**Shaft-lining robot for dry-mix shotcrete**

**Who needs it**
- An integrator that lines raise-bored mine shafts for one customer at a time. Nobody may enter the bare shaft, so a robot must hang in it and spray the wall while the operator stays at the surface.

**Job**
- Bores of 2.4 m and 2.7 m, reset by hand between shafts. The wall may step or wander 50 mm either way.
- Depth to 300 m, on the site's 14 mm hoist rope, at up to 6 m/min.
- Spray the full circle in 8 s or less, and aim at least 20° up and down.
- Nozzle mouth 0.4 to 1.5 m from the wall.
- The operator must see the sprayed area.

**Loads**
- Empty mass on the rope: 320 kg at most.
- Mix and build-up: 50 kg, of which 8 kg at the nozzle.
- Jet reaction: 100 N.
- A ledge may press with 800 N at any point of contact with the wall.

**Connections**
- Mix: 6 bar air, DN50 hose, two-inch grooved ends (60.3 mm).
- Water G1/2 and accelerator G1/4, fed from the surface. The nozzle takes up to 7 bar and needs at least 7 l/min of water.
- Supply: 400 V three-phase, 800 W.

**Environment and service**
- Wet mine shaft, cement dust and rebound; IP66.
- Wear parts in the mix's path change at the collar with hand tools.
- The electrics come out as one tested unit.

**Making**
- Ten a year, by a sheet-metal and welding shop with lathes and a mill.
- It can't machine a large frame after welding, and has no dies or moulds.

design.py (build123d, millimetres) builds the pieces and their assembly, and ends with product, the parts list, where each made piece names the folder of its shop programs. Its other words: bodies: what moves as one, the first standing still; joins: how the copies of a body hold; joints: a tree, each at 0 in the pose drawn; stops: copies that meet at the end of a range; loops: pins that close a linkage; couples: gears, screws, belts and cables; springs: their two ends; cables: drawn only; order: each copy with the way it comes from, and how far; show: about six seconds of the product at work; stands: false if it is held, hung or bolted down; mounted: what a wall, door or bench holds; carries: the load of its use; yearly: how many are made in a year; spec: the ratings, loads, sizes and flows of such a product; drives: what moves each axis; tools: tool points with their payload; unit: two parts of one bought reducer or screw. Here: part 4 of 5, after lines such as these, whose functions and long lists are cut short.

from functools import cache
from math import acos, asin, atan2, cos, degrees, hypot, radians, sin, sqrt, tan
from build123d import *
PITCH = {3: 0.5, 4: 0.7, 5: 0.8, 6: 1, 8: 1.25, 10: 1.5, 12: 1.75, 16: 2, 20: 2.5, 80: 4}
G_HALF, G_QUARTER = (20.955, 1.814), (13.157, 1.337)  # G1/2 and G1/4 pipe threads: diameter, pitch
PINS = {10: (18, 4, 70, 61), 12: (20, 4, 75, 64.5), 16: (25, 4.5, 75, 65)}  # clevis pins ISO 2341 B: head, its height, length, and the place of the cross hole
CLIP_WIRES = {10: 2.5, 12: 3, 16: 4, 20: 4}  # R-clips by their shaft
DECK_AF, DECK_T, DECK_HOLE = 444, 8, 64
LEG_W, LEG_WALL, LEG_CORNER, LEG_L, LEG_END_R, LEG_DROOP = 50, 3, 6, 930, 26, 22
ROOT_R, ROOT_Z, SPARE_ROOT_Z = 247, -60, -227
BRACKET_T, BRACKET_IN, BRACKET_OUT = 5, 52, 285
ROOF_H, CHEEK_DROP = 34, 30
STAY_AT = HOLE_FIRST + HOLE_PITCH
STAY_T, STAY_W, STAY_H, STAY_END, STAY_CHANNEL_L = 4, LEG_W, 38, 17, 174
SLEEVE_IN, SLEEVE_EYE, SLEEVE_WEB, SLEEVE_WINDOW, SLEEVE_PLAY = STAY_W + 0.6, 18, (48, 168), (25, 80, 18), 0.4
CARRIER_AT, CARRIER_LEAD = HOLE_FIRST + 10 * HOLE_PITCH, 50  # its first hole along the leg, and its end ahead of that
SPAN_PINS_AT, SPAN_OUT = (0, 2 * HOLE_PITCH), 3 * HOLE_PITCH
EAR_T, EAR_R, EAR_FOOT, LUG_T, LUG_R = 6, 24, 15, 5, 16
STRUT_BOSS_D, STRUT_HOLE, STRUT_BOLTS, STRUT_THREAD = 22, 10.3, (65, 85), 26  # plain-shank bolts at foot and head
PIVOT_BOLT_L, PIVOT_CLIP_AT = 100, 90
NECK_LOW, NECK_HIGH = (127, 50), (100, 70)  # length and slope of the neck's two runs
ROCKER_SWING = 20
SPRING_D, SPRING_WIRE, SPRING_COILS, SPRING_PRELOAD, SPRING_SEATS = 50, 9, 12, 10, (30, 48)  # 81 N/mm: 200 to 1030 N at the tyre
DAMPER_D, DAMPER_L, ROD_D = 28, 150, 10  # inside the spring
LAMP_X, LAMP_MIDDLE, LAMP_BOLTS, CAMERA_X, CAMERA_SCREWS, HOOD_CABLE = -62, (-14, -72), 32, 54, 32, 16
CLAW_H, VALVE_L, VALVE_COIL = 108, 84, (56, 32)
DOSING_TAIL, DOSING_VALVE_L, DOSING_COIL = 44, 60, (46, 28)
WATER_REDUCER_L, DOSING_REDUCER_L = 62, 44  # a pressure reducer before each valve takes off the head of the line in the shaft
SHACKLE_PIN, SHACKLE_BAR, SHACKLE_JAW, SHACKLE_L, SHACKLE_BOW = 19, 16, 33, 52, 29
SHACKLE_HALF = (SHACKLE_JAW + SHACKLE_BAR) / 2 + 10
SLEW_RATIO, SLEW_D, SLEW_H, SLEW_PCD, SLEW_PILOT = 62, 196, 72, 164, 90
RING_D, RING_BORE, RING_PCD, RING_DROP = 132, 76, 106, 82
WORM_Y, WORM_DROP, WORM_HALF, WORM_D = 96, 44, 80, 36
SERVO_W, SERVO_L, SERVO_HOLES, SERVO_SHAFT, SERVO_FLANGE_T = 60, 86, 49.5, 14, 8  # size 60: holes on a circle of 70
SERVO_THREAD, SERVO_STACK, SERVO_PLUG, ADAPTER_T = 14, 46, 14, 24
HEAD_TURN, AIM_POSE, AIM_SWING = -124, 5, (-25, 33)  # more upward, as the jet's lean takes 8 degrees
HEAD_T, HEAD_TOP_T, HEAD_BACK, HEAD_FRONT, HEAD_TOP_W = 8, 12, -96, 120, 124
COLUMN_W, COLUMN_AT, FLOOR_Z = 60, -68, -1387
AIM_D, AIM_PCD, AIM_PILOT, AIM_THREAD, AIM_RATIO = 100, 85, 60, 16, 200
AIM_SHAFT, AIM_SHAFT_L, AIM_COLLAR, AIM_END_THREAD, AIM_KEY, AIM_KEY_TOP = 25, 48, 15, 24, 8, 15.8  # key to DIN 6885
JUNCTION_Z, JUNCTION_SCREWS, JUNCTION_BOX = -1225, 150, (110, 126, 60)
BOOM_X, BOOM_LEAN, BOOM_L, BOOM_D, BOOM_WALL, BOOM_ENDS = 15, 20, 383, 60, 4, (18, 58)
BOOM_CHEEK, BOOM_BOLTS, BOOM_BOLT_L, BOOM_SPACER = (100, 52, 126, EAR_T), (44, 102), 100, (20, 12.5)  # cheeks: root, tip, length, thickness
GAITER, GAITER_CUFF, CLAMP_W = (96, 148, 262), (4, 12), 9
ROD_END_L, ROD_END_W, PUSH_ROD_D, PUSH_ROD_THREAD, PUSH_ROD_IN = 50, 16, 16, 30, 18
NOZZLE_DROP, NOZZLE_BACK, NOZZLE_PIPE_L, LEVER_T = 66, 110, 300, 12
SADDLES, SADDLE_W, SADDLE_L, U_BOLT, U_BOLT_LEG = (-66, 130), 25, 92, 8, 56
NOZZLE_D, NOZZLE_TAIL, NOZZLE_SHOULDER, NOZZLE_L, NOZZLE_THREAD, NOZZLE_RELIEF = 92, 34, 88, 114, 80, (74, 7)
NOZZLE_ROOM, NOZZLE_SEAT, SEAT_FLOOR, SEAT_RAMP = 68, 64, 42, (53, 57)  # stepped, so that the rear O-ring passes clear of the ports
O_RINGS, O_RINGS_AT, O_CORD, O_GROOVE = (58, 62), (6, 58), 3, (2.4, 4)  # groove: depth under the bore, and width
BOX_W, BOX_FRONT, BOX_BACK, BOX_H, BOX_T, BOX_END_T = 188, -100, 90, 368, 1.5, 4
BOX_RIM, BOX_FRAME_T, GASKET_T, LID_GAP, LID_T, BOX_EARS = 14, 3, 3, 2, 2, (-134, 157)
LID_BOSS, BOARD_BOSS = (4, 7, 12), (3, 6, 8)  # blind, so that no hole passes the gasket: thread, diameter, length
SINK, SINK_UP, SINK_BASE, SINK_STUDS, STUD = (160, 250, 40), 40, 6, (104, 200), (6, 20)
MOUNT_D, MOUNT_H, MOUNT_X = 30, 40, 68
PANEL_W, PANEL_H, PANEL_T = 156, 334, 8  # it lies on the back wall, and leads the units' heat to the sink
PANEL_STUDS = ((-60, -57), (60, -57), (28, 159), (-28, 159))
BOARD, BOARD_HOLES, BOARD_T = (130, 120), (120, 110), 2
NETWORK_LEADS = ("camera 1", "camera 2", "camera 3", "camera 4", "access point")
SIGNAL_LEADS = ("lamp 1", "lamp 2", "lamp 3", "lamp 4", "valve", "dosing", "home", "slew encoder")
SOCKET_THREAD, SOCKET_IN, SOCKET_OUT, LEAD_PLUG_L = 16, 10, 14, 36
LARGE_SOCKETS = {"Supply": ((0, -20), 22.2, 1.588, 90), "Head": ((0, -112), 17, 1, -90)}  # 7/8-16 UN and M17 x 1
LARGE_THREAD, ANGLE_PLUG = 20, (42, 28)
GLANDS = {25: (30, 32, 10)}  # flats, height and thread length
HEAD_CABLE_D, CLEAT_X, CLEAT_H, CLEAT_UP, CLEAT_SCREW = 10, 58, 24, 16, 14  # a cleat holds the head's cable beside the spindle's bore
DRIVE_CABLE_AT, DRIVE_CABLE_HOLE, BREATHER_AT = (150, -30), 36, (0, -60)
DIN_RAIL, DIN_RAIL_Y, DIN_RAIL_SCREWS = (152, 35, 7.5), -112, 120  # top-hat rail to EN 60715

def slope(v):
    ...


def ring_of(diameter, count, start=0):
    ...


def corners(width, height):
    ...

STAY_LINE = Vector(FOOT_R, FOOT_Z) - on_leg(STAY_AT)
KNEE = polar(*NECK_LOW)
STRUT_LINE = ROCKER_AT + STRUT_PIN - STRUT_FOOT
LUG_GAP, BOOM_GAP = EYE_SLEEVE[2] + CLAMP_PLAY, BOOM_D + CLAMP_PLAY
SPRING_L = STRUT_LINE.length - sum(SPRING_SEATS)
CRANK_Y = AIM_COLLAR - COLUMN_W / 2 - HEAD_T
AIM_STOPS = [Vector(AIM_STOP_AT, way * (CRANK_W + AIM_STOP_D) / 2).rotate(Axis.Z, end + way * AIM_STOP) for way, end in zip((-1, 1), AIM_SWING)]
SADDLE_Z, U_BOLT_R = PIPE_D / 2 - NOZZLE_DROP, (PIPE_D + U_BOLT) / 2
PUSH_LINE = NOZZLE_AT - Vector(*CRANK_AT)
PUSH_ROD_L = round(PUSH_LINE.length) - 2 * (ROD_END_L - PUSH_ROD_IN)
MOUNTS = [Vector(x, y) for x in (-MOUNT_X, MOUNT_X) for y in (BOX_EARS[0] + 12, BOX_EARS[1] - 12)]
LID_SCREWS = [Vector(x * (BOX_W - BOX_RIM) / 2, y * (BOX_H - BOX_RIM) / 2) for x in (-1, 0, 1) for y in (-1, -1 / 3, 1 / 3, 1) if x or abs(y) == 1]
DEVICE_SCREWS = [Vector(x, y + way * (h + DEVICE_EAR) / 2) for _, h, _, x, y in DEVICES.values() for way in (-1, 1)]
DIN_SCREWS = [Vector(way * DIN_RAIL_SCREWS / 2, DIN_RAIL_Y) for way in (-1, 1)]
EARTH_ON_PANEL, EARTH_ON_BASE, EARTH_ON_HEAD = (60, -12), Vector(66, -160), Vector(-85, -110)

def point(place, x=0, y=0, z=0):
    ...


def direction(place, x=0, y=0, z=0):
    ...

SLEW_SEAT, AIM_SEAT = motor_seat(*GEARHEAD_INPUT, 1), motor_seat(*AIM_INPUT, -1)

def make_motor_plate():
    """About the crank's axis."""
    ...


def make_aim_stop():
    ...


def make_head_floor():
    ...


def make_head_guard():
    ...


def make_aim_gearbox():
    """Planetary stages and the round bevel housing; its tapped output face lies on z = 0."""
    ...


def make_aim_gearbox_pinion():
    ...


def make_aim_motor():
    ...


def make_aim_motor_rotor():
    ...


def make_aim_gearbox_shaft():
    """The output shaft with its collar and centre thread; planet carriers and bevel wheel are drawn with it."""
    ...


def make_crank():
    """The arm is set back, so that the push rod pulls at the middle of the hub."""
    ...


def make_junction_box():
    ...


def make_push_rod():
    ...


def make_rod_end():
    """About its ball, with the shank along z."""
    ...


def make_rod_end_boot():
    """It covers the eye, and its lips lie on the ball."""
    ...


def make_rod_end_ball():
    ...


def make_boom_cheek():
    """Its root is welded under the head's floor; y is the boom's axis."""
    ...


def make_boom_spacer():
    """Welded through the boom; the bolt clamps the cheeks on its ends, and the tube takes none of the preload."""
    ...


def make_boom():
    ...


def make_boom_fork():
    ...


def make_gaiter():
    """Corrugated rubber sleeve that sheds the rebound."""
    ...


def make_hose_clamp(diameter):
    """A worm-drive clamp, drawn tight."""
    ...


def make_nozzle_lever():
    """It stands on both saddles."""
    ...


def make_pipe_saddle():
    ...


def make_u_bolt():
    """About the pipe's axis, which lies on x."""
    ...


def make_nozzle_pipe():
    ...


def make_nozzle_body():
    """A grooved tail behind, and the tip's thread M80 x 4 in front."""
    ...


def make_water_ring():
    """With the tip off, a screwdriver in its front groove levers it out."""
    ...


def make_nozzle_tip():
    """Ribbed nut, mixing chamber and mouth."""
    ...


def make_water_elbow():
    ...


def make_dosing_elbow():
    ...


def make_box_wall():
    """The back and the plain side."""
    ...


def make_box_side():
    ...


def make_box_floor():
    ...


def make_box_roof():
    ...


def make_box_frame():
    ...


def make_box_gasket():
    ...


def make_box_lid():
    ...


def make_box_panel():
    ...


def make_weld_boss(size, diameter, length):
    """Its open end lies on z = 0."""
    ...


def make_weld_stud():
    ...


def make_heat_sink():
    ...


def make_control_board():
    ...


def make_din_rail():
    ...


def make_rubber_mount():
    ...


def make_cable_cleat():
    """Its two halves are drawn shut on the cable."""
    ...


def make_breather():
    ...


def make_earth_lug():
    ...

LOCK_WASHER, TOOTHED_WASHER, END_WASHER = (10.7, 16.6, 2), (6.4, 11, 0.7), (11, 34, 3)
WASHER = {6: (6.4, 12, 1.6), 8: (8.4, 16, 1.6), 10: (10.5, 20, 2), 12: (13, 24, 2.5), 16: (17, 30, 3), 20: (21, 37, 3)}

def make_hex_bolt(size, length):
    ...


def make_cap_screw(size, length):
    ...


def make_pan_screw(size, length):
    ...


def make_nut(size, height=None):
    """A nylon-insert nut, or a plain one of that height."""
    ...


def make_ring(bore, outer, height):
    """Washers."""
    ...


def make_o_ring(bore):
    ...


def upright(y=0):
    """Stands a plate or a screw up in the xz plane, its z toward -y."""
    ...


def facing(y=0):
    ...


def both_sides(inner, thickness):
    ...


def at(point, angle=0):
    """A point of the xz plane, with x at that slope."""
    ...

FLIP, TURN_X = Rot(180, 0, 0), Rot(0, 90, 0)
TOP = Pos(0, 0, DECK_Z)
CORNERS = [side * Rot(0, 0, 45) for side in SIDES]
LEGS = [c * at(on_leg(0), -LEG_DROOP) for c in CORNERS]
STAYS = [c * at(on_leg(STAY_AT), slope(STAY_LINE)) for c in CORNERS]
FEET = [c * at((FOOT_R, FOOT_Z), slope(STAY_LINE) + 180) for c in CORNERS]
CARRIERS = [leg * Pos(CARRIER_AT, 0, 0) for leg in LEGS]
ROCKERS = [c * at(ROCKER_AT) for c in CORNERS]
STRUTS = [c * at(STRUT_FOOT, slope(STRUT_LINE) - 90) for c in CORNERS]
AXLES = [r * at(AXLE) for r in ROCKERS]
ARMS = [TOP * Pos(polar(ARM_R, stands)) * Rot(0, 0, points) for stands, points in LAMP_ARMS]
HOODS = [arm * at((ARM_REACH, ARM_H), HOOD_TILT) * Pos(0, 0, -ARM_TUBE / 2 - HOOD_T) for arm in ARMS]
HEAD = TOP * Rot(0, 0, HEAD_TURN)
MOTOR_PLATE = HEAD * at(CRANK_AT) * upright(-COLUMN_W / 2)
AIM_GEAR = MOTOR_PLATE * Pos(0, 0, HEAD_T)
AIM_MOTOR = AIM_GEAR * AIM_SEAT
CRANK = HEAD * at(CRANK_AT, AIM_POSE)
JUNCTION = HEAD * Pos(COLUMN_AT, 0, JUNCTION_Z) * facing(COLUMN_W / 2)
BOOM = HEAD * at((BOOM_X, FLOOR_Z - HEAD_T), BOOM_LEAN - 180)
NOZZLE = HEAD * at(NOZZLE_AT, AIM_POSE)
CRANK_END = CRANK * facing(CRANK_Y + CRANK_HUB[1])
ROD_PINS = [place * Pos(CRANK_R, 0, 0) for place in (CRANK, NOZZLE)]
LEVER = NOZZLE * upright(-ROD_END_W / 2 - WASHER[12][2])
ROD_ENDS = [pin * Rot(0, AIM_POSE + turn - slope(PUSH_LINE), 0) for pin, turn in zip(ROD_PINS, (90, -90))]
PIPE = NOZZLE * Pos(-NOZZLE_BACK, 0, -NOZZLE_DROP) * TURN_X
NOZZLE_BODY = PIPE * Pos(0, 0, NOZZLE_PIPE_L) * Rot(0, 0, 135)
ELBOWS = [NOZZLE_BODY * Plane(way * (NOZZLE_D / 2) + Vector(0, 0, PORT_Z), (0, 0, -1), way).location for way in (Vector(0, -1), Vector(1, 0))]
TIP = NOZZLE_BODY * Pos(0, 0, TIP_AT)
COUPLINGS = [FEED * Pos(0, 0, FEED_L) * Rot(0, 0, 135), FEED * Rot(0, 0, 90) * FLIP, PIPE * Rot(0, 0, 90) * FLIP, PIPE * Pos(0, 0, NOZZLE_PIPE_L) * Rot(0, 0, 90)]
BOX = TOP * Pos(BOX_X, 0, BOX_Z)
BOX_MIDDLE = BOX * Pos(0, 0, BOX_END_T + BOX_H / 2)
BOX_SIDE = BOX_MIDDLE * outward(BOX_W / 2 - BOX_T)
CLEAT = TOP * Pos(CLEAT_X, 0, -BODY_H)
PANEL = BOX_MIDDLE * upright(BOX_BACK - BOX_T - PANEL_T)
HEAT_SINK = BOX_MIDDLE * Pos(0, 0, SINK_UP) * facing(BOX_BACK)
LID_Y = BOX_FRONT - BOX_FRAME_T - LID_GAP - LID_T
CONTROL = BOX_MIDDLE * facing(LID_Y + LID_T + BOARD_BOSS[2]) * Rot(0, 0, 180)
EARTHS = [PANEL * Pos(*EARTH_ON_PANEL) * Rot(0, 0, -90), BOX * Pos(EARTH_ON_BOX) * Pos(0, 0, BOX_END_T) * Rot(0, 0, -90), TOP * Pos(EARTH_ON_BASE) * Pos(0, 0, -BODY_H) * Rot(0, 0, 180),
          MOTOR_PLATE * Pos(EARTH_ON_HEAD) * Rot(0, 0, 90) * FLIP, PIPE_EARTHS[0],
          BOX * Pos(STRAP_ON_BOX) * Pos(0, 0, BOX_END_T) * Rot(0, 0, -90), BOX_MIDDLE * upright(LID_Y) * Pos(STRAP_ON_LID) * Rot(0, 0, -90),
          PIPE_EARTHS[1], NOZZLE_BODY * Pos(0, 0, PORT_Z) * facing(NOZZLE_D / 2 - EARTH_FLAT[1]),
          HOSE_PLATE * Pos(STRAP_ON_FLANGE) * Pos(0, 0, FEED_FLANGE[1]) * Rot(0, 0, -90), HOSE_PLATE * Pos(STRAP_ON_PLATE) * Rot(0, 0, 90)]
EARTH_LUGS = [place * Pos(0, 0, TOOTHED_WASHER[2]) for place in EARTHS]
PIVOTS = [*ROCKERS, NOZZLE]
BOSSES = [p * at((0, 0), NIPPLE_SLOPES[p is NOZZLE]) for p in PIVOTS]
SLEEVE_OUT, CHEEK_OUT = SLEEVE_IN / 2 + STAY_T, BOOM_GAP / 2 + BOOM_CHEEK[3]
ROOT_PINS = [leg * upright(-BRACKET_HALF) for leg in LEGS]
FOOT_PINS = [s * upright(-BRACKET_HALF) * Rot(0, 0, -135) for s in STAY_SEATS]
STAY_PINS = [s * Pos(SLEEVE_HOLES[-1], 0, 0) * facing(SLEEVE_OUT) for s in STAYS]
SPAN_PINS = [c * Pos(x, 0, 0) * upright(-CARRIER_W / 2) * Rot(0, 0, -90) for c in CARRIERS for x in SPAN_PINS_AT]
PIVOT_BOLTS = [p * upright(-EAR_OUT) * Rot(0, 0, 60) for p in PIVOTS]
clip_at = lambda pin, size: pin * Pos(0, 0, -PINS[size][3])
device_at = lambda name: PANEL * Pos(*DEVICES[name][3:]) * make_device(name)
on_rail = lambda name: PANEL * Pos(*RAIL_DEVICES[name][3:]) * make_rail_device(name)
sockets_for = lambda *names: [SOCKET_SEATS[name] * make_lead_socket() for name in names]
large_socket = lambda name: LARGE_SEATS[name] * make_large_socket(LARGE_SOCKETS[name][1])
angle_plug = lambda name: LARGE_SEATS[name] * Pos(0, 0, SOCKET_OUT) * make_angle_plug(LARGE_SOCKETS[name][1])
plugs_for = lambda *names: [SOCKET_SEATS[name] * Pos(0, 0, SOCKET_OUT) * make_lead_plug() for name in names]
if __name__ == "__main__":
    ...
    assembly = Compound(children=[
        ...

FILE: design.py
        MOTOR_PLATE * make_motor_plate(),  # Motor plate-1
        *[MOTOR_PLATE * Pos(p) * FLIP * make_aim_stop() for p in AIM_STOPS],  # Aim stop
        HEAD * Pos(0, 0, FLOOR_Z - HEAD_T) * make_head_floor(),  # Head floor-1
        HEAD * Pos(0, 0, FLOOR_Z - HEAD_T - 6) * make_head_guard(),  # Head guard-1
        *[BOOM * side * make_boom_cheek() for side in both_sides(BOOM_GAP / 2, BOOM_CHEEK[3])],  # Boom cheek
        BOOM * make_boom(),  # Boom-1
        *[BOOM * Pos(0, 0, z) * upright(BOOM_D / 2) * make_boom_spacer() for z in BOOM_BOLTS],  # Boom spacer
        *[BOOM * Pos(0, 0, z) * upright(-CHEEK_OUT) * make_hex_bolt(12, BOOM_BOLT_L) for z in BOOM_BOLTS],  # Boom bolt
        *[BOOM * Pos(0, 0, z) * facing(CHEEK_OUT) * make_ring(*WASHER[12]) for z in BOOM_BOLTS],  # Boom washer
        *[BOOM * Pos(0, 0, z) * facing(CHEEK_OUT + WASHER[12][2]) * make_nut(12) for z in BOOM_BOLTS],  # Boom nut
        *[BOOM * Pos(0, 0, BOOM_L) * side * make_boom_fork() for side in both_sides(BOOM_D / 2, EAR_T)],  # Boom fork
        BOOM * make_gaiter(),  # Gaiter-1
        *[BOOM * Pos(0, 0, z) * Rot(0, 0, 180) * make_hose_clamp(BOOM_D + 2 * GAITER_CUFF[0]) for z in (GAITER[1] + 1, GAITER[2] - 1 - CLAMP_W)],  # Gaiter clamp
        AIM_GEAR * make_aim_gearbox(),  # Aim gearbox-1
        AIM_GEAR * Rot(0, 0, AIM_POSE) * make_aim_gearbox_shaft(),  # Aim gearbox shaft-1
        AIM_MOTOR * make_aim_gearbox_pinion(),  # Aim gearbox pinion-1
        *[MOTOR_PLATE * Pos(p) * FLIP * make_hex_bolt(8, 20) for p in ring_of(AIM_PCD, 4, 45)],  # Aim gearbox screw
        AIM_MOTOR * make_aim_motor(),  # Aim motor-1
        AIM_MOTOR * make_aim_motor_rotor(),  # Aim motor rotor-1
        *[AIM_MOTOR * Pos(p) * Pos(0, 0, SERVO_FLANGE_T) * make_cap_screw(5, 20) for p in corners(SERVO_HOLES, SERVO_HOLES)],  # Aim motor screw
        JUNCTION * make_junction_box(),  # Junction box-1
        *[JUNCTION * Pos(0, way * JUNCTION_SCREWS / 2, 3) * make_cap_screw(4, 8) for way in (-1, 1)],  # Junction box screw
        CRANK * facing(CRANK_Y) * make_crank(),  # Crank-1
        CRANK_END * make_ring(*END_WASHER),  # Crank washer-1
        CRANK_END * Pos(0, 0, END_WASHER[2]) * make_hex_bolt(10, 25),  # Crank bolt-1
        *[pin * upright(-ROD_END_W / 2) * make_ring(*WASHER[12]) for pin in ROD_PINS],  # Rod end washer
        *[pin * upright() * make_rod_end_ball() for pin in ROD_PINS],  # Rod end ball
        *[pin * facing(ROD_END_W / 2) * make_hex_bolt(12, 35) for pin in ROD_PINS],  # Rod end bolt
        *[end * make_rod_end() for end in ROD_ENDS],  # Rod end
        *[end * make_rod_end_boot() for end in ROD_ENDS],  # Rod end boot
        *[end * Pos(0, 0, ROD_END_L) * make_nut(12, 6) for end in ROD_ENDS],  # Rod lock nut
        ROD_ENDS[0] * Pos(0, 0, PUSH_LINE.length / 2) * make_push_rod(),  # Push rod-1
        LEVER * make_nozzle_lever(),  # Nozzle lever-1
        *[NOZZLE * Pos(x, 0, SADDLE_Z) * make_pipe_saddle() for x in SADDLES],  # Pipe saddle
        *[NOZZLE * Pos(x, 0, -NOZZLE_DROP) * make_u_bolt() for x in SADDLES],  # U-bolt
        *[NOZZLE * Pos(x, y, SADDLE_Z + LEVER_T) * make_nut(U_BOLT) for x in SADDLES for y in (-U_BOLT_R, U_BOLT_R)],  # U-bolt nut
        PIPE * make_nozzle_pipe(),  # Nozzle pipe-1
        NOZZLE_BODY * make_nozzle_body(),  # Nozzle body-1
        NOZZLE_BODY * Pos(0, 0, SEAT_FLOOR) * make_water_ring(),  # Water ring-1
        NOZZLE_BODY * Pos(0, 0, SEAT_FLOOR + O_RINGS_AT[0]) * make_o_ring(O_RINGS[0]),  # Rear O-ring-1
        NOZZLE_BODY * Pos(0, 0, SEAT_FLOOR + O_RINGS_AT[1]) * make_o_ring(O_RINGS[1]),  # Front O-ring-1
        TIP * make_nozzle_tip(),  # Nozzle tip-1
        ELBOWS[0] * make_water_elbow(),  # Water elbow-1
        ELBOWS[1] * make_dosing_elbow(),  # Dosing elbow-1

        *[BOX * Pos(p) * Pos(0, 0, -MOUNT_H) * make_rubber_mount() for p in MOUNTS],  # Rubber mount
        *[BOX * Pos(p) * Pos(0, 0, BOX_END_T) * make_hex_bolt(6, 12) for p in MOUNTS],  # Mount bolt
        BOX * make_box_floor(),  # Box floor-1
        BOX_MIDDLE * make_box_wall(),  # Box wall-1
        BOX_SIDE * make_box_side(),  # Box side-1
        BOX_MIDDLE * Pos(0, 0, BOX_H / 2) * make_box_roof(),  # Box roof-1
        BOX_MIDDLE * upright(BOX_FRONT) * make_box_frame(),  # Box frame-1
        BOX_MIDDLE * upright(BOX_FRONT - BOX_FRAME_T) * make_box_gasket(),  # Box gasket-1
        BOX_MIDDLE * upright(LID_Y + LID_T) * make_box_lid(),  # Box lid-1
        *[BOX_MIDDLE * upright(LID_Y + LID_T) * Pos(p) * make_weld_boss(*LID_BOSS) for p in LID_SCREWS],  # Lid boss
        *[BOX_MIDDLE * upright(LID_Y) * Pos(p) * make_cap_screw(4, 8) for p in LID_SCREWS],  # Lid screw
        *[PANEL * Pos(*p, -PANEL_T) * make_weld_stud() for p in (*PANEL_STUDS, EARTH_ON_PANEL)],  # Panel stud
        *[HEAT_SINK * Pos(p) * make_weld_stud() for p in corners(*SINK_STUDS)],  # Sink stud
        HEAT_SINK * make_heat_sink(),  # Heat sink-1
        *[HEAT_SINK * Pos(p) * Pos(0, 0, SINK_BASE) * make_nut(6) for p in corners(*SINK_STUDS)],  # Sink nut
        PANEL * Pos(0, 0, -PANEL_T) * make_box_panel(),  # Box panel-1
        *[PANEL * Pos(*p) * make_nut(6) for p in PANEL_STUDS],  # Panel nut
        device_at("Servo drive"),  # Servo drive-1
        device_at("Aim servo drive"),  # Aim servo drive-1
        device_at("Network switch"),  # Network switch-1
        device_at("Power supply"),  # Power supply-1
        PANEL * Pos(0, DIN_RAIL_Y) * make_din_rail(),  # DIN rail-1
        *[PANEL * Pos(p) * Pos(0, 0, 1) * make_cap_screw(4, 8) for p in DIN_SCREWS],  # Rail screw
        on_rail("Contactor"),  # Contactor-1
        on_rail("Breaker"),  # Breaker-1
        on_rail("Terminal block"),  # Terminal block-1
        *[PANEL * Pos(p) * Pos(0, 0, 2) * make_cap_screw(4, 8) for p in DEVICE_SCREWS],  # Device screw
        *[place * make_weld_stud() for place in EARTHS[1:]],  # Earth stud
        *[place * make_ring(*TOOTHED_WASHER) for place in EARTHS],  # Earth washer
        *[place * make_earth_lug() for place in EARTH_LUGS],  # Earth lug
        *[place * Pos(0, 0, 1) * make_nut(6) for place in EARTH_LUGS],  # Earth nut
        *[CONTROL * Pos(p) * make_weld_boss(*BOARD_BOSS) for p in corners(*BOARD_HOLES)],  # Board boss

        CONTROL * make_control_board(),  # Control board-1
        *[CONTROL * Pos(p) * Pos(0, 0, BOARD_T) * make_pan_screw(3, 6) for p in corners(*BOARD_HOLES)],  # Board screw
        large_socket("Supply"),  # Supply socket-1
        angle_plug("Supply"),  # Supply angle plug-1
        large_socket("Head"),  # Head socket-1
        angle_plug("Head"),  # Head angle plug-1
        CLEAT * make_cable_cleat(),  # Cable cleat-1
        CLEAT * Pos(0, CLEAT_SCREW, CLEAT_H) * make_cap_screw(6, 30),  # Cleat screw-1
        *sockets_for(*NETWORK_LEADS),  # Network socket
        *plugs_for(*NETWORK_LEADS),  # Network plug
        *sockets_for(*SIGNAL_LEADS),  # Signal socket
        *plugs_for(*SIGNAL_LEADS),  # Signal plug
        *sockets_for("slew power"),  # Motor socket
        *plugs_for("slew power"),  # Motor plug
        BOX * Pos(*BREATHER_AT) * FLIP * make_breather(),  # Breather-1
    ])

# ---------------------------------------------------------------- product
GREEN, ZINC, STAINLESS, RED, BLUE = "#5fb41e paint", "zinc steel", "stainless steel", "#c8262c paint", "#2a72b8 paint"
S235, S355, DC01, C45, V2A, GEAR_STEEL = "mild steel S235", "structural steel S355", "steel DC01", "steel C45", "stainless steel 304", "case-hardening steel 16MnCr5"
ORDINALS, SKIRTS = range(4), ("Plain skirt-1", "Front skirt-1", "Side skirt-1", "Front skirt-2")


def made(material, finish, *names):
    return {name: {"folder": name.lower().replace(" ", "_"), "material": material, "finish": finish} for name in names}


def bought(name, material, finish, grams, *threads, **more):
    return {"bought": name, "material": material, "finish": finish, "grams": grams, **({"threads": list(threads)} if threads else {}), **more}


def thread(male, size, start, end, pitch=None):
    return {"male": male, "d": size, "pitch": pitch or PITCH[size], "from": list(start), "to": list(end)}


def tapped(size, points, z0, z1):
    return [thread(False, size, (p[0], p[1], z0), (p[0], p[1], z1)) for p in map(tuple, points)]


def motor_threads(seat):
    return [thread(False, 5, point(seat, p.X, p.Y), point(seat, p.X, p.Y, -SERVO_THREAD)) for p in corners(SERVO_HOLES, SERVO_HOLES)]


def of(name, k, each=1):
    """The names of the k-th set of copies."""
    return [f"{name}-{k * each + i + 1}" for i in range(each)]


def one(name, k=0):
    return f"{name}-{k + 1}"


def first(*names):
    return [one(name) for name in names]


def every(name, count):
    return of(name, 0, count)


# Screws in tapped holes go in with medium thread lock, the box's lid screws dry; pipe threads go in with sealant.
STANDARD = {
    "ISO4017 M6x12": ("Cover bolt", "Mount bolt", "Lamp bolt"), "ISO4017 M8x12": ("Skirt bolt",), "ISO4017 M8x16": ("Arm clamp bolt", "Housing screw"), "ISO4017 M8x20": ("Aim gearbox screw",),
    "ISO4017 M10x25": ("Crank bolt",), "ISO4017 M10x50": ("Slew bolt",), "ISO4017 M12x20": ("Span clamp bolt",),
    "ISO4017 M12x35": ("Rod end bolt",), "ISO4017 M12x80": ("Stay pivot bolt",), "ISO4017 M16x35": ("Bottom bolt",),
    "ISO4762 M4x6": ("Keeper screw",), "ISO4762 M4x8": ("Device screw", "Rail screw", "Junction box screw", "Lid screw"), "ISO4762 M5x8": ("Home bracket bolt",), "ISO4762 M5x20": ("Slew motor screw", "Slew gearhead screw", "Aim motor screw"),
    "ISO4762 M6x30": ("Cleat screw",), "ISO4762 M8x10": ("Home flag screw",), "ISO4762 M8x16": ("Span stop screw",), "ISO4762 M8x20": ("Mast screw",), "ISO4762 M8x25": ("Feed screw",), "ISO4762 M8x30": ("Spindle screw",), "ISO4762 M8x50": ("Head screw",),
    "ISO4762 M10x35": ("Ring screw",), "ISO4762 M10x45": ("Coupling bolt",), "ISO4762 M16x40": ("Pillar screw",), "ISO7380 M5x16": ("Handle screw",), "ISO7380 M5x10": ("Camera screw",),
    "ISO7045 M3x6": ("Board screw",), "ISO7040 M5": ("Handle nut",), "ISO7040 M6": ("Panel nut", "Sink nut", "Earth nut"), "ISO7040 M8": ("Span stop nut", "Feed nut", "U-bolt nut", "Tether nut"),
    "ISO7040 M10": ("Strut nut", "Coupling nut"), "ISO7040 M12": ("Stay pivot nut", "Pivot nut", "Boom nut"), "ISO7040 M20": ("Eye nut",),
    "ISO4035 M8": ("Arm lock nut",), "ISO4035 M12": ("Rod lock nut",), "ISO4035 M12x1": ("Home switch nut",), "ISO7089 M10": ("Strut head washer", "Strut nut washer"),
    "ISO7089 M12": ("Rod end washer", "Boom washer"), "ISO7089 M16": ("Pillar washer",), "ISO7089 M20": ("Axle washer",),
    "RIVET 3x4": ("Latch rivet",), "RIVET 3x5": ("Keeper rivet",),
    "RIVET 4x16": ("Hook latch rivet",), "ISO2338 10x24": ("Spindle dowel",), "ORING 58x3": ("Rear O-ring",), "ORING 62x3": ("Front O-ring",)}
SLEWING_DRIVE = "worm slewing drive gearbox, 5 inch, 62:1, sealed, 300 N m"
SLEW_GEARHEAD, SLEW_MOTOR = "right-angle planetary gearbox 5:1, size 60, 24 N m", "servo motor 230 V 400 W, 1.27 N m at 3000 rpm, multi-turn encoder, IP66"
AIM_GEARBOX = "right-angle planetary gearbox 200:1, size 100, 200 N m, 320 N m peak, IP66"
AIM_BRAKE_MOTOR = "servo motor 230 V 200 W, 0.64 N m at 3000 rpm, size 60, with brake 1.3 N m 24 V and multi-turn encoder, IP66"
WHEEL, DAMPER, LAMP = "wheel 4.00-8 with ribbed tyre, hub for 6204 bearings", "coil-over damper, 273 between eyes, with spring seat and bump stop", "LED floodlight 24 V 18 W on yoke, IP67"
BRIDLE, HOIST, BALL_JOINT, BEARING_6014 = "four-leg wire rope sling 12 mm with master link and shackles, 3 t", "hoist rope end 14 mm, swaged to a swivel hook 3 t", "sealed rod end SI12-2RS, M12, PTFE-lined, with rubber boot", "ball bearing 6014-2RS, 70 x 110 x 20"
BEARING_6204 = "sealed ball bearing 6204-2RS, 20 x 47 x 14"
RUBBER_BUSH, ACCESS_POINT = "bonded rubber bush 10 x 26 x 24, with steel sleeve 30 long", "wireless access point, PoE 48 V 6 W, IP67, on M8 stud"
WELD_NUT = bought("self-locking hexagon weld nut M12", S235, ZINC, 14, thread(False, 12, (0, 0, 0), (0, 0, 10)))
WELD_STUD = bought("weld stud M6 x 20, without flange", V2A, STAINLESS, 4, thread(True, STUD[0], (0, 0, 1), (0, 0, STUD[1])))
weld_boss = lambda size, diameter, length: bought(f"blind weld boss M{size}, {diameter} x {length}", V2A, STAINLESS, 2, thread(False, size, (0, 0, 0), (0, 0, 2 - length)))
shank_bolt = lambda size, length, threaded, grams: bought(f"hexagon bolt ISO 4014 M{size} x {length}, 8.8", "bolt steel 23MnB4", ZINC, grams, thread(True, size, (0, 0, threaded - length), (0, 0, -length)))
hose_clamp = lambda sizes, grams: bought(f"worm-drive hose clamp DIN 3017, {sizes}", V2A, STAINLESS, grams)
clevis_pin = lambda size, grams: bought(f"clevis pin ISO 2341 B, {size} x {PINS[size][2]}", C45, ZINC, grams)
r_clip = lambda shaft, grams: bought(f"R-clip DIN 11024, {CLIP_WIRES[shaft]} mm, for a pin of {shaft}", "spring steel", ZINC, grams, flexible=True)
gland = lambda size, words, grams: bought(f"cable gland M{size} {words}, IP68", V2A, STAINLESS, grams, thread(True, size, (0, 0, 0), (0, 0, -GLANDS[size][2]), 1.5))
gland_nut = lambda size, grams: bought(f"lock nut M{size} x 1.5", "PA6", "black plastic", grams, thread(False, size, (0, 0, 0), (0, 0, 6), 1.5))


def connector(kind, rating):
    return {f"{kind} socket": bought(f"panel socket M12, {rating}, IP67", V2A, STAINLESS, 22, thread(True, SOCKET_THREAD, (0, 0, 0), (0, 0, -SOCKET_IN), 1.5), thread(False, 12, (0, 0, SOCKET_OUT), (0, 0, SOCKET_OUT - 9), 1)),
            f"{kind} plug": bought(f"moulded plug M12, {rating}, IP67", "PA6", "black plastic", 12, thread(True, 12, (0, 0, 0), (0, 0, -7), 1))}


def large_connector(kind, rating):
    _, size, pitch, _ = LARGE_SOCKETS[kind]
    return {f"{kind} socket": bought(f"panel socket {rating}, IP67", V2A, STAINLESS, 45, thread(True, LARGE_THREAD, (0, 0, 0), (0, 0, -SOCKET_IN), 1.5), thread(True, size, (0, 0, SOCKET_OUT), (0, 0, SOCKET_OUT - 9), pitch)),
            f"{kind} angle plug": bought(f"angled plug {rating}, IP67", "PA6", "black plastic", 55, thread(False, size, (0, 0, 0), (0, 0, -8), pitch))}


PIECES = {
    **made(S355, GREEN, "Deck", "Base plate", "Post", "Leg", "Carrier", "Root sleeve", "Pivot boss", "Feed pipe", "Head hub", "Arm socket", "Side plate", "Neck cheek", "Pivot ear", "Head top", "Head floor", "Boom cheek", "Strut boss"),
    **made(S235, GREEN, "Leg bracket", "Stay bracket", "Cover rail", "Cover hook", "Skirt rail", "Hose stand", "Hose plate", "Feed flange", "Bottom plate", "Stay channel", "Stay sleeve", "Strut lug", "Neck inner flange", "Neck outer flange",
           "Crown", "Guard", "Guard tie", "Guard cap", "Guard bridge", "Lamp arm", "Hood tube", "Hood", "Home bracket", "Head column", "Motor plate", "Aim stop", "Head guard"),
    **made(DC01, GREEN, "Cover", "Plain skirt", "Side skirt", "Front skirt", "Visor"),
    **made(S355, "grey paint", "Boom", "Boom spacer", "Boom fork", "Nozzle lever", "Pipe saddle", "Nozzle pipe"),
    **made(C45, ZINC, "Pillar", "Axle", "Spindle flange", "Spindle", "Bearing housing", "Crank"),
    **made(C45, "black paint", "Push rod"),
    **made(V2A, "#3a302b paint", "Nozzle body"),
    **made(V2A, STAINLESS, "Pivot sleeve", "Wheel spacer", "Hub spacer", "Water ring", "Box floor", "Box wall", "Box side", "Box roof", "Box frame", "Box lid"),
    **made("phosphor bronze", "bronze", "Pivot bush"), **made("spring steel", RED, "Strut spring"), **made("aluminium 6061-T6", "aluminium", "Mast", "Seat ring"),
    **made("aluminium 5052-H32", "aluminium", "Box panel"), **made("foam", "black rubber", "Box gasket"), **made("FR4", "green", "Control board"),
    **{name: {"bought": size} for size, names in STANDARD.items() for name in names},
    "Clamp weld nut": WELD_NUT, "Panel stud": WELD_STUD, "Sink stud": WELD_STUD, "Earth stud": WELD_STUD,
    "Lid boss": weld_boss(*LID_BOSS), "Board boss": weld_boss(*BOARD_BOSS), "Heat sink": bought("finned heat sink 160 x 250 x 40, 0.6 K/W", "aluminium 6061-T6", "black paint", 1200),
    "Handle": bought("strap handle, 120 centres", V2A, "blackened steel", 70),
    "Latch": bought("toggle latch", V2A, STAINLESS, 38), "Latch keeper": bought("keeper for toggle latch", V2A, STAINLESS, 7),
    "Damper rod": bought(DAMPER, C45, "chrome", 180, thread(True, ROD_D, (0, 0, SPRING_SEATS[0] + 6), (0, 0, SPRING_SEATS[0] - 9))), "Damper tube": bought(DAMPER, C45, "chrome", 450),
    "Damper eye": bought("screw-on damper eye M10 with spring seat", C45, "chrome", 220, thread(False, ROD_D, (0, 0, SPRING_SEATS[0] + 6), (0, 0, SPRING_SEATS[0] - 12))),
    "Eye bush": bought(RUBBER_BUSH, "rubber NR", "black rubber", 28), "Eye sleeve": bought(RUBBER_BUSH, S355, ZINC, 28),
    "Strut foot bolt": shank_bolt(10, STRUT_BOLTS[0], STRUT_THREAD, 50), "Strut head bolt": shank_bolt(10, STRUT_BOLTS[1], STRUT_THREAD, 62), "Boom bolt": shank_bolt(12, BOOM_BOLT_L, 30, 104),
    "Tyre": bought(WHEEL, "rubber NR", "black rubber", 1900), "Rim": bought(WHEEL, DC01, "black paint", 1500),
    "Wheel bearing outer ring": bought(BEARING_6204, "bearing steel 100Cr6", "steel", 68), "Wheel bearing inner ring": bought(BEARING_6204, "bearing steel 100Cr6", "steel", 40),
    "Root pin": clevis_pin(16, 134), "Foot pin": clevis_pin(12, 76), "Span pin": clevis_pin(12, 76), "Stay pin": clevis_pin(10, 50),
    "R-clip": r_clip(20, 20), "Root clip": r_clip(16, 18), "Foot clip": r_clip(12, 8), "Span clip": r_clip(12, 8), "Pivot clip": r_clip(12, 8), "Stay clip": r_clip(10, 5),
    "Pivot bolt": bought("hexagon bolt ISO 4014 M12 x 100 with split-pin hole, 8.8", "bolt steel 23MnB4", ZINC, 104, thread(True, 12, (0, 0, 30 - PIVOT_BOLT_L), (0, 0, -PIVOT_BOLT_L))),
    "Pivot seal": bought("grease seal 20 x 26 x 4", "rubber NBR", "black rubber", 1), "Grease nipple": bought("grease nipple DIN 71412 A, M6", V2A, STAINLESS, 3, thread(True, 6, (0, 0, 0), (0, 0, -5.5))),
    "Camera": bought("network camera, PoE 48 V 5 W, IP67", "aluminium A380", "white paint", 450, *tapped(5, [(0, -CAMERA_SCREWS), (0, CAMERA_SCREWS)], 0, -11)),
    "Floodlight": bought(LAMP, "aluminium A380", "black paint", 600, *tapped(6, [(0, -LAMP_BOLTS), (0, LAMP_BOLTS)], 0, -11)), "Floodlight lens": bought(LAMP, "PC", "clear", 30),
    "Access point": bought(ACCESS_POINT, "ASA", "#93a9c4 plastic", 350, thread(True, 8, (0, 0, 0), (0, 0, -12))), "Access point lamp": bought(ACCESS_POINT, "PC", "#1e6bff plastic", 1),
    "Tube plug": bought("ribbed plug for tube 25 x 2", "HDPE", "black plastic", 3), "Cable bush": bought("grommet for a 32 hole, bore 13", "rubber EPDM", "black rubber", 12),
    "Deck entry": bought("split cable gland M63 with insert for 11 cables of 6 mm, IP66", "PA6", "black plastic", 110, thread(True, DECK_HOLE - 1, (0, 0, 0), (0, 0, -DECK_T - 10), 1.5)), "Deck entry nut": gland_nut(DECK_HOLE - 1, 12),
    "Deck gland": gland(25, "for 11 to 17 mm, with saddle clamp", 120), "Cable cleat": bought("cable cleat for 10 mm, one screw", "PA6", "black plastic", 12),
    **large_connector("Supply", "7/8 inch, five poles, 600 V 10 A"), **large_connector("Head", "M17 hybrid, four power and four signal poles, 630 V 9 A"),
    **connector("Network", "X-coded, 8 poles"), **connector("Signal", "A-coded, 30 V 2 A"), **connector("Motor", "S-coded, 630 V 12 A"),
    "Base grommet": bought("grommet for a 36 hole", "rubber EPDM", "black rubber", 8),
    "Hose end": bought("shotcrete hose end DN50, grooved, with swaged ferrule", S355, ZINC, 1200), "Swivel hose end": bought("shotcrete hose end DN50, grooved, with sealed swivel and swaged ferrule", S355, ZINC, 1900),
    "Coupling half": bought("half of a galvanised grooved coupling with gasket, 2 inch", "ductile iron", ZINC, 450),
    "Claw coupling": bought("locking mine claw coupling G1/2 with swaged hose tail, 63 bar", "ductile iron", "#4c504c paint", 400, thread(True, G_HALF[0], (0, 0, 0), (0, 0, -12), G_HALF[1])),
    "Water reducer": bought("in-line pressure reducer G1/2, inlet 63 bar, preset to 7 bar, tight at no flow", V2A, STAINLESS, 320, thread(True, G_HALF[0], (0, 0, -2), (0, 0, -22), G_HALF[1]),
                            thread(False, G_HALF[0], (0, 0, WATER_REDUCER_L), (0, 0, WATER_REDUCER_L - 14), G_HALF[1])),
    "Water valve": bought("proportional water valve 24 V 8 W with flow meter, G1/2", V2A, STAINLESS, 650, *(thread(False, G_HALF[0], (0, 0, z), (0, 0, z - 18), G_HALF[1]) for z in (0, 18 - VALVE_L))),
    "Water hose tail": bought("barbed hose elbow G1/2 x 16", V2A, STAINLESS, 110, thread(True, G_HALF[0], (0, 0, 0), (0, 0, -14), G_HALF[1])),
    "Dosing hose tail": bought("barbed hose tail G1/4 x 10", V2A, STAINLESS, 30, thread(True, G_QUARTER[0], (0, 0, 0), (0, 0, -10), G_QUARTER[1])),
    "Water hose": bought("braided water hose 16 x 20, 20 bar", "rubber EPDM", "#d5d5d8 rubber", 6), "Water hose clamp": hose_clamp("16 to 27", 14),
    "Dosing hose": bought("braided chemical hose 10 x 14, 20 bar", "rubber EPDM", "#c9404e rubber", 4), "Dosing hose clamp": hose_clamp("10 to 16", 11),
    "Tether eye": bought("eye bolt M8 x 20", V2A, STAINLESS, 55, thread(True, 8, (0, 0, 0), (0, 0, -20))), "Rope clamp": bought("wire rope clamp for 14 mm", S235, ZINC, 380),
    "Dosing bulkhead": bought("bulkhead hose tail G1/4 x 10 for a swaged ferrule, 63 bar", V2A, STAINLESS, 50, thread(True, G_QUARTER[0], (0, 0, -2), (0, 0, -17), G_QUARTER[1])),
    "Dosing reducer": bought("in-line pressure reducer G1/4, inlet 63 bar, preset to 7 bar, tight at no flow", V2A, STAINLESS, 130, thread(False, G_QUARTER[0], (0, 0, 0), (0, 0, -13), G_QUARTER[1]),
                             thread(True, G_QUARTER[0], (0, 0, -DOSING_REDUCER_L), (0, 0, -DOSING_REDUCER_L - 11), G_QUARTER[1])),
    "Dosing valve": bought("solenoid valve 24 V 8 W, shut without current, G1/4", V2A, STAINLESS, 260, *(thread(False, G_QUARTER[0], (0, 0, z), (0, 0, z - 13), G_QUARTER[1]) for z in (0, 13 - DOSING_VALVE_L))),
    "Eye bolt": bought("lifting eye bolt M20, grade 80", "alloy steel 42CrMo4", RED, 480, thread(True, 20, (0, 0, 0), (0, 0, -36))),
    "Shackle": bought(BRIDLE, "alloy steel 42CrMo4", RED, 480, thread(False, SHACKLE_PIN, (0, SHACKLE_JAW / 2, 0), (0, SHACKLE_HALF, 0), 2.54)),
    "Shackle pin": bought("screw pin of a shackle 3.25 t", "alloy steel 42CrMo4", RED, 180, thread(True, SHACKLE_PIN, (0, 0, -2 * SHACKLE_HALF), (0, 0, 22 - 2 * SHACKLE_HALF), 2.54)),
    "Sling": bought(BRIDLE, C45, "#45443f paint", 620), "Master link": bought(BRIDLE, "alloy steel 42CrMo4", "#11655a paint", 2200),
    "Hook": bought(HOIST, "alloy steel 42CrMo4", RED, 1900), "Rope eye": bought(HOIST, C45, "steel", 650),
    "Hook latch": bought("safety latch for a hook 3 t", S235, "blackened steel", 25), "Hook latch spring": bought("torsion spring of a hook latch, wire 1 mm", "stainless spring steel 301", STAINLESS, 0.7, flexible=True),
    "Supply plug": bought("CEE plug and coupler 400 V 16 A, five poles, IP67", "PA6", "#b5342c plastic", 520), "Plug tie": bought("cable tie 4.8 x 370", "PA6", "black plastic", 2, flexible=True),
    "Slew housing": bought(SLEWING_DRIVE, "cast iron", "black paint", 7500, *tapped(10, ring_of(SLEW_PCD, 8, 22.5), 0, -20),
                           *(thread(False, 5, (WORM_HALF, WORM_Y + p.X, p.Y - WORM_DROP), (WORM_HALF - 13, WORM_Y + p.X, p.Y - WORM_DROP)) for p in corners(SERVO_HOLES, SERVO_HOLES))),
    "Slew ring": bought(SLEWING_DRIVE, "alloy steel 42CrMo4", "steel", 4500, *tapped(10, ring_of(RING_PCD, 6), -RING_DROP, 22 - RING_DROP)),
    "Slew worm": bought(SLEWING_DRIVE, GEAR_STEEL, "steel", 900),
    "Slew lock washer": bought("wedge lock washer M10, DIN 25201", "spring steel", ZINC, 2),
    "Slew gearhead": bought(SLEW_GEARHEAD, "aluminium 6061-T6", "aluminium", 1000, *motor_threads(SLEW_SEAT)), "Slew gearhead shaft": bought(SLEW_GEARHEAD, GEAR_STEEL, "steel", 520),
    "Slew gearhead pinion": bought(SLEW_GEARHEAD, GEAR_STEEL, "steel", 140),
    "Slew motor": bought(SLEW_MOTOR, "aluminium A380", "black paint", 950), "Slew motor rotor": bought(SLEW_MOTOR, C45, "steel", 340),
    "Steady bearing outer ring": bought(BEARING_6014, "bearing steel 100Cr6", "steel", 350), "Steady bearing inner ring": bought(BEARING_6014, "bearing steel 100Cr6", "steel", 250),
    "Shaft seal": bought("shaft seal 70 x 90 x 10 with dust lip", "rubber NBR", "black rubber", 40),
    "Home switch": bought("inductive home switch M12, 24 V PNP, 4 mm", V2A, STAINLESS, 35, thread(True, 12, (0, 0, 0), (0, 0, 62), 1)),
    "Gaiter": bought("corrugated gaiter for 60 tube", "rubber CR", "grey rubber", 200),
    "Gaiter clamp": hose_clamp("50 to 70", 25),
    "Aim gearbox": bought(AIM_GEARBOX, "aluminium A380", BLUE, 5000, *tapped(8, ring_of(AIM_PCD, 4, 45), 0, AIM_THREAD), *motor_threads(AIM_SEAT)), "Aim gearbox pinion": bought(AIM_GEARBOX, GEAR_STEEL, "steel", 210),
    "Aim gearbox shaft": bought(AIM_GEARBOX, GEAR_STEEL, "steel", 3300, *tapped(10, [(0, 0)], -AIM_COLLAR - AIM_SHAFT_L, AIM_END_THREAD - AIM_COLLAR - AIM_SHAFT_L)),
    "Crank washer": bought("large washer ISO 7094 M10", S235, ZINC, 19),
    "Aim motor": bought(AIM_BRAKE_MOTOR, "aluminium A380", "black paint", 1100), "Aim motor rotor": bought(AIM_BRAKE_MOTOR, C45, "steel", 330),
    "Junction box": bought("junction box with terminals and glands, IP66", "aluminium A380", "#1c2c48 paint", 600),
    "Rod end": bought(BALL_JOINT, C45, ZINC, 90, thread(False, 12, (0, 0, ROD_END_L), (0, 0, ROD_END_L - 24))), "Rod end ball": bought(BALL_JOINT, "bearing steel 100Cr6", "chrome", 30),
    "Rod end boot": bought(BALL_JOINT, "rubber CR", "black rubber", 6),
    "Nozzle tip": bought("dry-mix nozzle tip 50 to 38 with mixing chamber, polyurethane", "TPU", "#3a302b plastic", 590, thread(False, NOZZLE_THREAD, (0, 0, 0), (0, 0, 26))),
    "U-bolt": bought("U-bolt M8, pipe clamp for 60.3", V2A, STAINLESS, 85, *(thread(True, U_BOLT, (0, y, U_BOLT_LEG - 24), (0, y, U_BOLT_LEG)) for y in (-U_BOLT_R, U_BOLT_R))),
    "Water elbow": bought("hose elbow G1/2 x 16 with clamp and non-return valve", V2A, STAINLESS, 120, thread(True, G_HALF[0], (0, 0, 0), (0, 0, -12), G_HALF[1])),
    "Dosing elbow": bought("hose elbow G1/4 x 10 with clamp and non-return valve 0.5 bar", V2A, STAINLESS, 45, thread(True, G_QUARTER[0], (0, 0, 0), (0, 0, -12), G_QUARTER[1])),
    "Rubber mount": bought("rubber mount 30 x 40, M6 stud and nut", "rubber NR", "black rubber", 50, thread(True, 6, (0, 0, 0), (0, 0, -9)), thread(False, 6, (0, 0, MOUNT_H), (0, 0, MOUNT_H - 10))),
    "Servo drive": bought("servo drive 230 V 400 W, 2.8 A, 8.4 A peak, Modbus, cold plate", "PC-ABS V0", "black plastic", 800),
    "Aim servo drive": bought("servo drive 230 V 200 W, 1.6 A, 5.8 A peak, Modbus, cold plate", "PC-ABS V0", "dark grey plastic", 600),
    "Network switch": bought("PoE switch, 8 ports, 24 V in, with RS-485 server", "aluminium 5052-H32", "dark blue paint", 450),
    "Power supply": bought("power supply 230 V to 24 V 10 A, cold plate", "aluminium 5052-H32", "aluminium", 800),
    "DIN rail": bought("top-hat rail EN 60715, 35 x 7.5", "galvanised steel DX51D", ZINC, 52),
    "Contactor": bought("modular contactor 400 V 20 A, coil 24 V 3 W, with rail clip", "PA6-GF30 V0", "grey plastic", 230),
    "Breaker": bought("four-pole circuit breaker and fuse switch 10 A with 30 mA earth-leakage trip, with rail clip", "PA6-GF30 V0", "white plastic", 420),
    "Terminal block": bought("terminal block, 16 ways on two decks with earth, 2.5 mm2, with rail clip", "PA6-GF30 V0", "grey plastic", 130),
    "Earth lug": bought("earth ring terminal M6, 2.5 mm2", "copper", "tin", 2), "Earth washer": bought("toothed washer DIN 6798 A, M6", V2A, STAINLESS, 0.3),
    "Breather": bought("breather vent M16, IP67", "PA6", "black plastic", 5, thread(True, 16, (0, 0, 0), (0, 0, -8), 1.5)),
}
PIECES["Nozzle body"]["threads"] = [thread(True, NOZZLE_THREAD, (0, 0, NOZZLE_L), (0, 0, NOZZLE_SHOULDER + NOZZLE_RELIEF[1]))]
PIECES["Push rod"]["threads"] = [thread(True, 12, (0, 0, way * PUSH_ROD_L / 2), (0, 0, way * (PUSH_ROD_L / 2 - PUSH_ROD_THREAD))) for way in (-1, 1)]


def put(copies, place=TOP, x=0, y=0, z=0, travel=100):
    return {"put": [copies] if isinstance(copies, str) else list(copies), "from": direction(place, x, y, z).normalized(), "travel": travel}


def group(name, start, *steps):
    return {"group": name, "steps": [{"put": [start] if isinstance(start, str) else start}, *steps]}


def welds(piece, *others):
    return [[piece, other, "weld"] for other in others]


def hinge(name, on, moves, place, axis=(0, 1, 0), kind="hinge", **more):
    return {"name": name, "type": kind, "on": on, "moves": moves, "at": point(place), "axis": direction(place, *axis), **more}


def bolt_through(bolt, nut, place, travel=100, washer=None):
    return [put(bolt, place, y=-1, travel=travel), *([put(washer, place, y=1, travel=35)] if washer else []), put(nut, place, y=1, travel=35 if washer else 25)]


def meets(x, z, side):
    """The slope at which the leg's upper (1) or lower (-1) face meets a point given from its pivot."""
    return degrees(atan2(z, x) - side * asin(LEG_W / 2 / hypot(x, z)))


LEG_UP = meets(BRACKET_OUT - ROOT_R, ROOF_H, 1)
LEG_DOWN = meets(BRACKET_OUT - ROOT_R, SPARE_ROOT_Z - ROOT_Z + ROOF_H + BRACKET_T, -1)
STAY_SWING = -slope(STAY_LINE) - LEG_DROOP + meets(STAY_LINE.length - STAY_CHANNEL_L, -STAY_END, 1)
STAY_SQUARE = -slope(STAY_LINE) - LEG_DROOP - 90  # the swing at which the stay stands square to the leg
STAY_SHORTER, STAY_LONGER = STAY_LINE.length - STAY_CHANNEL_L - LEG_W / 2, STAY_CHANNEL_L + SLEEVE_WEB[1] - STAY_LINE.length
PIN_OUT, CLIP_OUT = 80, {"foot": 60, "stay": 33, "span": 33}
SPAN_IN = CARRIER_AT - CARRIER_LEAD - STAY_AT - SLEEVE_EYE + 0.2


def pin_steps(pin, clip, place):
    return [put(pin, place, z=1), put(clip, place, y=1, travel=45)]


def pivot_steps(k):
    """Bushes, seals, sleeves and the grease nipple of one boss."""
    return [*(put(copy, PIVOTS[k], y=way, travel=35) for name in ("Pivot bush", "Pivot seal", "Pivot sleeve") for copy, way in zip(of(name, k, 2), (-1, 1))), put(one("Grease nipple", k), BOSSES[k], x=1, travel=20)]


def pivot_joins(k):
    return [*(join for bush, seal in zip(of("Pivot bush", k, 2), of("Pivot seal", k, 2)) for join in ([bush, one("Pivot boss", k), "press"], [seal, bush, "press"])), [one("Pivot clip", k), one("Pivot bolt", k), "snap"]]


def leg_set(k):
    """Bodies, joins, joints and steps of one leg with its stay, carrier, strut, rocker and wheel."""
    n, leg, stay, foot, carrier, rocker, strut, axle = k + 1, LEGS[k], STAYS[k], FEET[k], CARRIERS[k], ROCKERS[k], STRUTS[k], AXLES[k]
    o, two = lambda name: one(name, k), lambda name: of(name, k, 2)
    cheeks, plates, guards, ties, caps = two("Neck cheek"), two("Side plate"), two("Guard"), two("Guard tie"), of("Guard cap", k, 4)
    flanges, inner, outer = [o("Neck inner flange"), o("Neck outer flange")], two("Wheel bearing inner ring"), two("Wheel bearing outer ring")
    bushes, (foot_eye, head_eye) = two("Eye bush"), zip(two("Eye sleeve"), two("Strut nut washer"), two("Strut nut"))
    # the pins that are drawn by hand: pin, clip, place, size, the body that they stand in, and the piece under their head
    pins = {f"foot {n}": (o("Foot pin"), o("Foot clip"), FOOT_PINS[k], 12, "frame", two("Stay bracket")[0]), f"stay {n}": (o("Stay pin"), o("Stay clip"), STAY_PINS[k], 10, f"stay {n}", o("Stay sleeve")),
            **{f"span {n}{letter}": (two("Span pin")[i], two("Span clip")[i], SPAN_PINS[2 * k + i], 12, f"carrier {n}", o("Carrier")) for i, letter in enumerate("ab")}}
    clip_out = lambda name: CLIP_OUT[name.split()[0]]
    drawn = lambda *names: {joint: travel for name in names for joint, travel in ((f"{name} clip", clip_out(name)), (f"{name} pin", PIN_OUT))}
    pinned = lambda name: pin_steps(*pins[name][:3])
    bodies = {f"leg {n}": [o("Leg"), o("Root sleeve"), o("Stay pivot bolt"), o("Stay pivot nut"), o("Span stop screw"), o("Span stop nut")], f"stay {n}": [o("Stay sleeve")], f"stay channel {n}": [o("Stay channel")],
              f"root pin {n}": [o("Root pin"), o("Root clip")],
              **{f"{name} {kind}": [copy] for name, (pin, clip, *_) in pins.items() for kind, copy in (("pin", pin), ("clip", clip))},
              f"carrier {n}": [o("Carrier"), *two("Pivot ear"), *two("Strut lug"), o("Clamp weld nut"), o("Span clamp bolt"), *two("Pivot sleeve"), o("Pivot bolt"), o("Pivot nut"), o("Pivot clip"), o("Strut foot bolt"), *foot_eye],
              f"rocker {n}": [o("Pivot boss"), *two("Pivot bush"), *two("Pivot seal"), o("Grease nipple"), *cheeks, *flanges, o("Crown"), *plates, *guards, *ties, *caps, o("Guard bridge"), *two("Strut boss"),
                              o("Strut head bolt"), o("Strut head washer"), *head_eye, *inner, o("Hub spacer"), *two("Wheel spacer"), o("Axle"), o("Keeper screw"), o("Axle washer"), o("R-clip")],
              f"damper rod {n}": [o("Damper rod"), o("Damper eye"), o("Strut spring"), bushes[0]], f"damper tube {n}": [o("Damper tube"), bushes[1]], f"wheel {n}": [o("Rim"), o("Tyre"), *outer]}
    joins = [*welds(o("Leg"), o("Root sleeve")), *welds(o("Carrier"), *two("Pivot ear"), *two("Strut lug"), o("Clamp weld nut")),
             *(w for cheek, boss in zip(cheeks, two("Strut boss")) for w in welds(cheek, boss, o("Pivot boss"), *flanges)), *welds(o("Crown"), *flanges, *plates),
             [bushes[0], o("Damper eye"), "press"], [bushes[1], o("Damper tube"), "press"],
             *(w for i in (0, 1) for w in welds(guards[i], plates[i], *ties, o("Guard bridge"), *caps[2 * i:2 * i + 2])),
             *pivot_joins(k), *([ring, o("Rim"), "press"] for ring in outer), [o("R-clip"), o("Axle"), "snap"], [o("Root clip"), o("Root pin"), "snap"]]
    foot_out = drawn(f"foot {n}")
    joints = [hinge(f"leg {n}", "frame", f"leg {n}", leg, (0, -1, 0), range=[LEG_DOWN + LEG_DROOP, LEG_UP + LEG_DROOP], after={**foot_out, f"stay {n}": STAY_SWING}, holds_by=[o("Foot pin"), o("Stay channel")]),
              hinge(f"root pin {n}", "frame", f"root pin {n}", leg, slack=True),
              hinge(f"stay {n}", f"leg {n}", f"stay {n}", stay, (0, -1, 0), range=[0, STAY_SWING], after=foot_out, holds_by=[o("Stay pivot bolt"), o("Stay sleeve")]),
              hinge(f"stay length {n}", f"stay {n}", f"stay channel {n}", stay, (1, 0, 0), "slide", range=[-STAY_SHORTER, STAY_LONGER], after={**foot_out, f"stay {n}": STAY_SQUARE, **drawn(f"stay {n}")},
                    comes_out=True, holds_by=[o("Stay pin"), o("Stay channel")]),
              # the clamp bolt holds the carrier anywhere; in work the two span pins also pin it at a pair of holes
              hinge(f"span {n}", f"leg {n}", f"carrier {n}", carrier, (1, 0, 0), "slide", range=[-SPAN_IN, SPAN_OUT], after=drawn(f"span {n}a", f"span {n}b"), holds_by=[o("Span clamp bolt"), o("Leg")]),
              *(joint for name, (pin, clip, place, size, body, seat) in pins.items() for joint in (
                  hinge(f"{name} clip", body, f"{name} clip", clip_at(place, size), kind="slide", range=[0, clip_out(name)], comes_out=True, holds_by=[clip, pin]),
                  hinge(f"{name} pin", body, f"{name} pin", place, (0, 0, 1), "slide", range=[0, PIN_OUT], after={f"{name} clip": clip_out(name)}, comes_out=True, holds_by=[pin, clip]))),
              hinge(f"rocker {n}", f"carrier {n}", f"rocker {n}", rocker, (0, -1, 0), range=[0, ROCKER_SWING], after={f"leg {n}": 0, f"span {n}": 0}, holds_by="load"),
              hinge(f"strut eye {n}", f"carrier {n}", f"damper rod {n}", strut), hinge(f"strut {n}", f"damper rod {n}", f"damper tube {n}", strut, (0, 0, -1), "slide"),
              hinge(f"wheel {n}", f"rocker {n}", f"wheel {n}", axle)]
    neck = rocker * at(KNEE, NECK_HIGH[1] - 10)
    steps = [group(f"leg {n}", o("Leg"), put(o("Root sleeve"), leg, y=1, travel=60)), put(f"@leg {n}", leg, x=1), *pin_steps(o("Root pin"), o("Root clip"), ROOT_PINS[k]),
             group(f"stay {n}", o("Stay channel"), put(o("Stay sleeve"), foot, z=1, travel=60), *pinned(f"stay {n}")),
             put(f"@stay {n}", CORNERS[k], x=1, z=-0.55, travel=260), *bolt_through(o("Stay pivot bolt"), o("Stay pivot nut"), leg), *pinned(f"foot {n}"),
             group(f"carrier {n}", o("Carrier"), put(two("Strut lug"), carrier, z=1), put(two("Pivot ear"), carrier, z=1), put(o("Clamp weld nut"), carrier, z=-1)),
             put(f"@carrier {n}", leg, x=1, travel=400), *pinned(f"span {n}a"), *pinned(f"span {n}b"), put(o("Span clamp bolt"), leg, z=-1),
             put(o("Span stop nut"), leg, x=1, travel=60), put(o("Span stop screw"), leg, z=-1, travel=20),
             *(group(f"cheek {n}{letter}", cheek, put(boss, rocker, y=way)) for letter, cheek, boss, way in zip("ab", cheeks, two("Strut boss"), (1, -1))),
             group(f"rocker {n}", o("Pivot boss"), put(f"@cheek {n}a", rocker, y=-1), put(f"@cheek {n}b", rocker, y=1), put(flanges[0], neck, z=1), put(flanges[1], neck, z=-1), put(o("Crown"), neck, x=1),
                   put(plates[0], rocker, y=-1), put(plates[1], rocker, y=1), put(guards[0], rocker, x=1), put([*ties, o("Guard bridge")], rocker, y=1, travel=200), put(guards[1], rocker, y=1), put(caps, rocker, x=-1, travel=10),
                   *pivot_steps(k)),
             group(f"strut {n}", [o("Damper rod"), o("Damper tube")], put(o("Strut spring"), strut, z=-1, travel=220), put(o("Damper eye"), strut, z=-1, travel=30),
                   *(put(unit, strut, y=1, travel=35) for unit in zip(bushes, two("Eye sleeve")))),
             put(f"@strut {n}", strut, x=-1, z=1), *bolt_through(o("Strut foot bolt"), foot_eye[2], rocker, 70, foot_eye[1]),
             put(f"@rocker {n}", strut, z=1, travel=140), *bolt_through(o("Pivot bolt"), o("Pivot nut"), rocker, 110), put(o("Pivot clip"), PIVOT_BOLTS[k], y=1, travel=45),
             put(o("Strut head washer"), rocker, y=-1, travel=30), *bolt_through(o("Strut head bolt"), head_eye[2], rocker, washer=head_eye[1]),
             group(f"wheel {n}", [o("Rim"), o("Tyre")], put([outer[0], inner[0]], axle, y=-1, travel=30), put(o("Hub spacer"), axle, y=1, travel=70), put([outer[1], inner[1]], axle, y=1, travel=30),
                   put(two("Wheel spacer")[0], axle, y=-1), put(two("Wheel spacer")[1], axle, y=1)),
             put(f"@wheel {n}", axle, x=-1, z=0.45, travel=330), put(o("Axle"), axle, y=1, travel=160), put(o("Keeper screw"), axle, y=1, travel=20), put(o("Axle washer"), axle, y=-1, travel=30), put(o("R-clip"), axle, z=1, travel=55)]
    return {"bodies": bodies, "joins": joins, "joints": joints, "order": steps,
            "stops": [{"joint": f"leg {n}", "at": angle + LEG_DROOP, "between": [o("Leg"), bracket]} for angle, bracket in zip((LEG_UP, LEG_DOWN), two("Leg bracket"))]
            + [{"joint": f"stay {n}", "at": STAY_SWING, "between": [o("Stay channel"), o("Leg")]}]
            + [{"joint": f"stay length {n}", "at": -STAY_SHORTER, "between": [o("Stay channel"), o("Leg")]}]
            + [{"joint": f"span {n}", "at": -SPAN_IN, "between": [o("Carrier"), o("Stay sleeve")]}, {"joint": f"span {n}", "at": SPAN_OUT, "between": [o("Carrier"), o("Span stop screw")]}]
            + [{"joint": f"{name} pin", "at": 0, "between": [pin, seat]} for name, (pin, *_, seat) in pins.items()]
            + [{"joint": f"rocker {n}", "at": angle, "between": [o("Damper rod"), o("Damper tube")]} for angle in (0, ROCKER_SWING)],
            "loops": [{"between": [f"damper tube {n}", f"rocker {n}"], "at": point(strut, z=STRUT_LINE.length), "axis": direction(strut, y=1)}],
            "springs": [{"copy": o("Strut spring"), "from": [f"damper rod {n}", point(strut, z=SPRING_SEATS[0])], "to": [f"damper tube {n}", point(strut, z=SPRING_SEATS[0] + SPRING_L)]}]}


LEG_SETS = [leg_set(k) for k in ORDINALS]
of_legs = lambda key: [item for leg in LEG_SETS for item in leg[key]]


def coupling_steps(k):
    c = COUPLINGS[k]
    return [put(("Hose end-1", "Swivel hose end-1", "Hose end-2", "@nozzle body")[k], c, z=1, travel=40), put(of("Coupling half", k, 2)[0], c, y=1, travel=70), put(of("Coupling half", k, 2)[1], c, y=-1, travel=70),
            *(step for pair in zip(of("Coupling bolt", k, 2), of("Coupling nut", k, 2)) for step in bolt_through(*pair, c, 60))]

def lamp_steps(k):
    arm, hood = ARMS[k], HOODS[k]
    return [group(f"lamp arm {k + 1}", one("Lamp arm", k), put(one("Hood tube", k), arm, x=1), put(one("Hood", k), hood, z=-1),
                  *(put(plug, arm, y=way, travel=20) for plug, way in zip(of("Tube plug", k, 2), (-1, 1))), put(one("Camera", k), hood, z=-1, travel=170), put(of("Camera screw", k, 2), hood, z=1, travel=20),
                  put([one("Floodlight", k), one("Floodlight lens", k)], hood, z=-1, travel=30), put(of("Lamp bolt", k, 2), hood, z=1, travel=18)),
            put(f"@lamp arm {k + 1}", z=1, travel=60), put(one("Arm lock nut", k), arm, x=1, travel=20), put(one("Arm clamp bolt", k), arm, x=1, travel=20)]
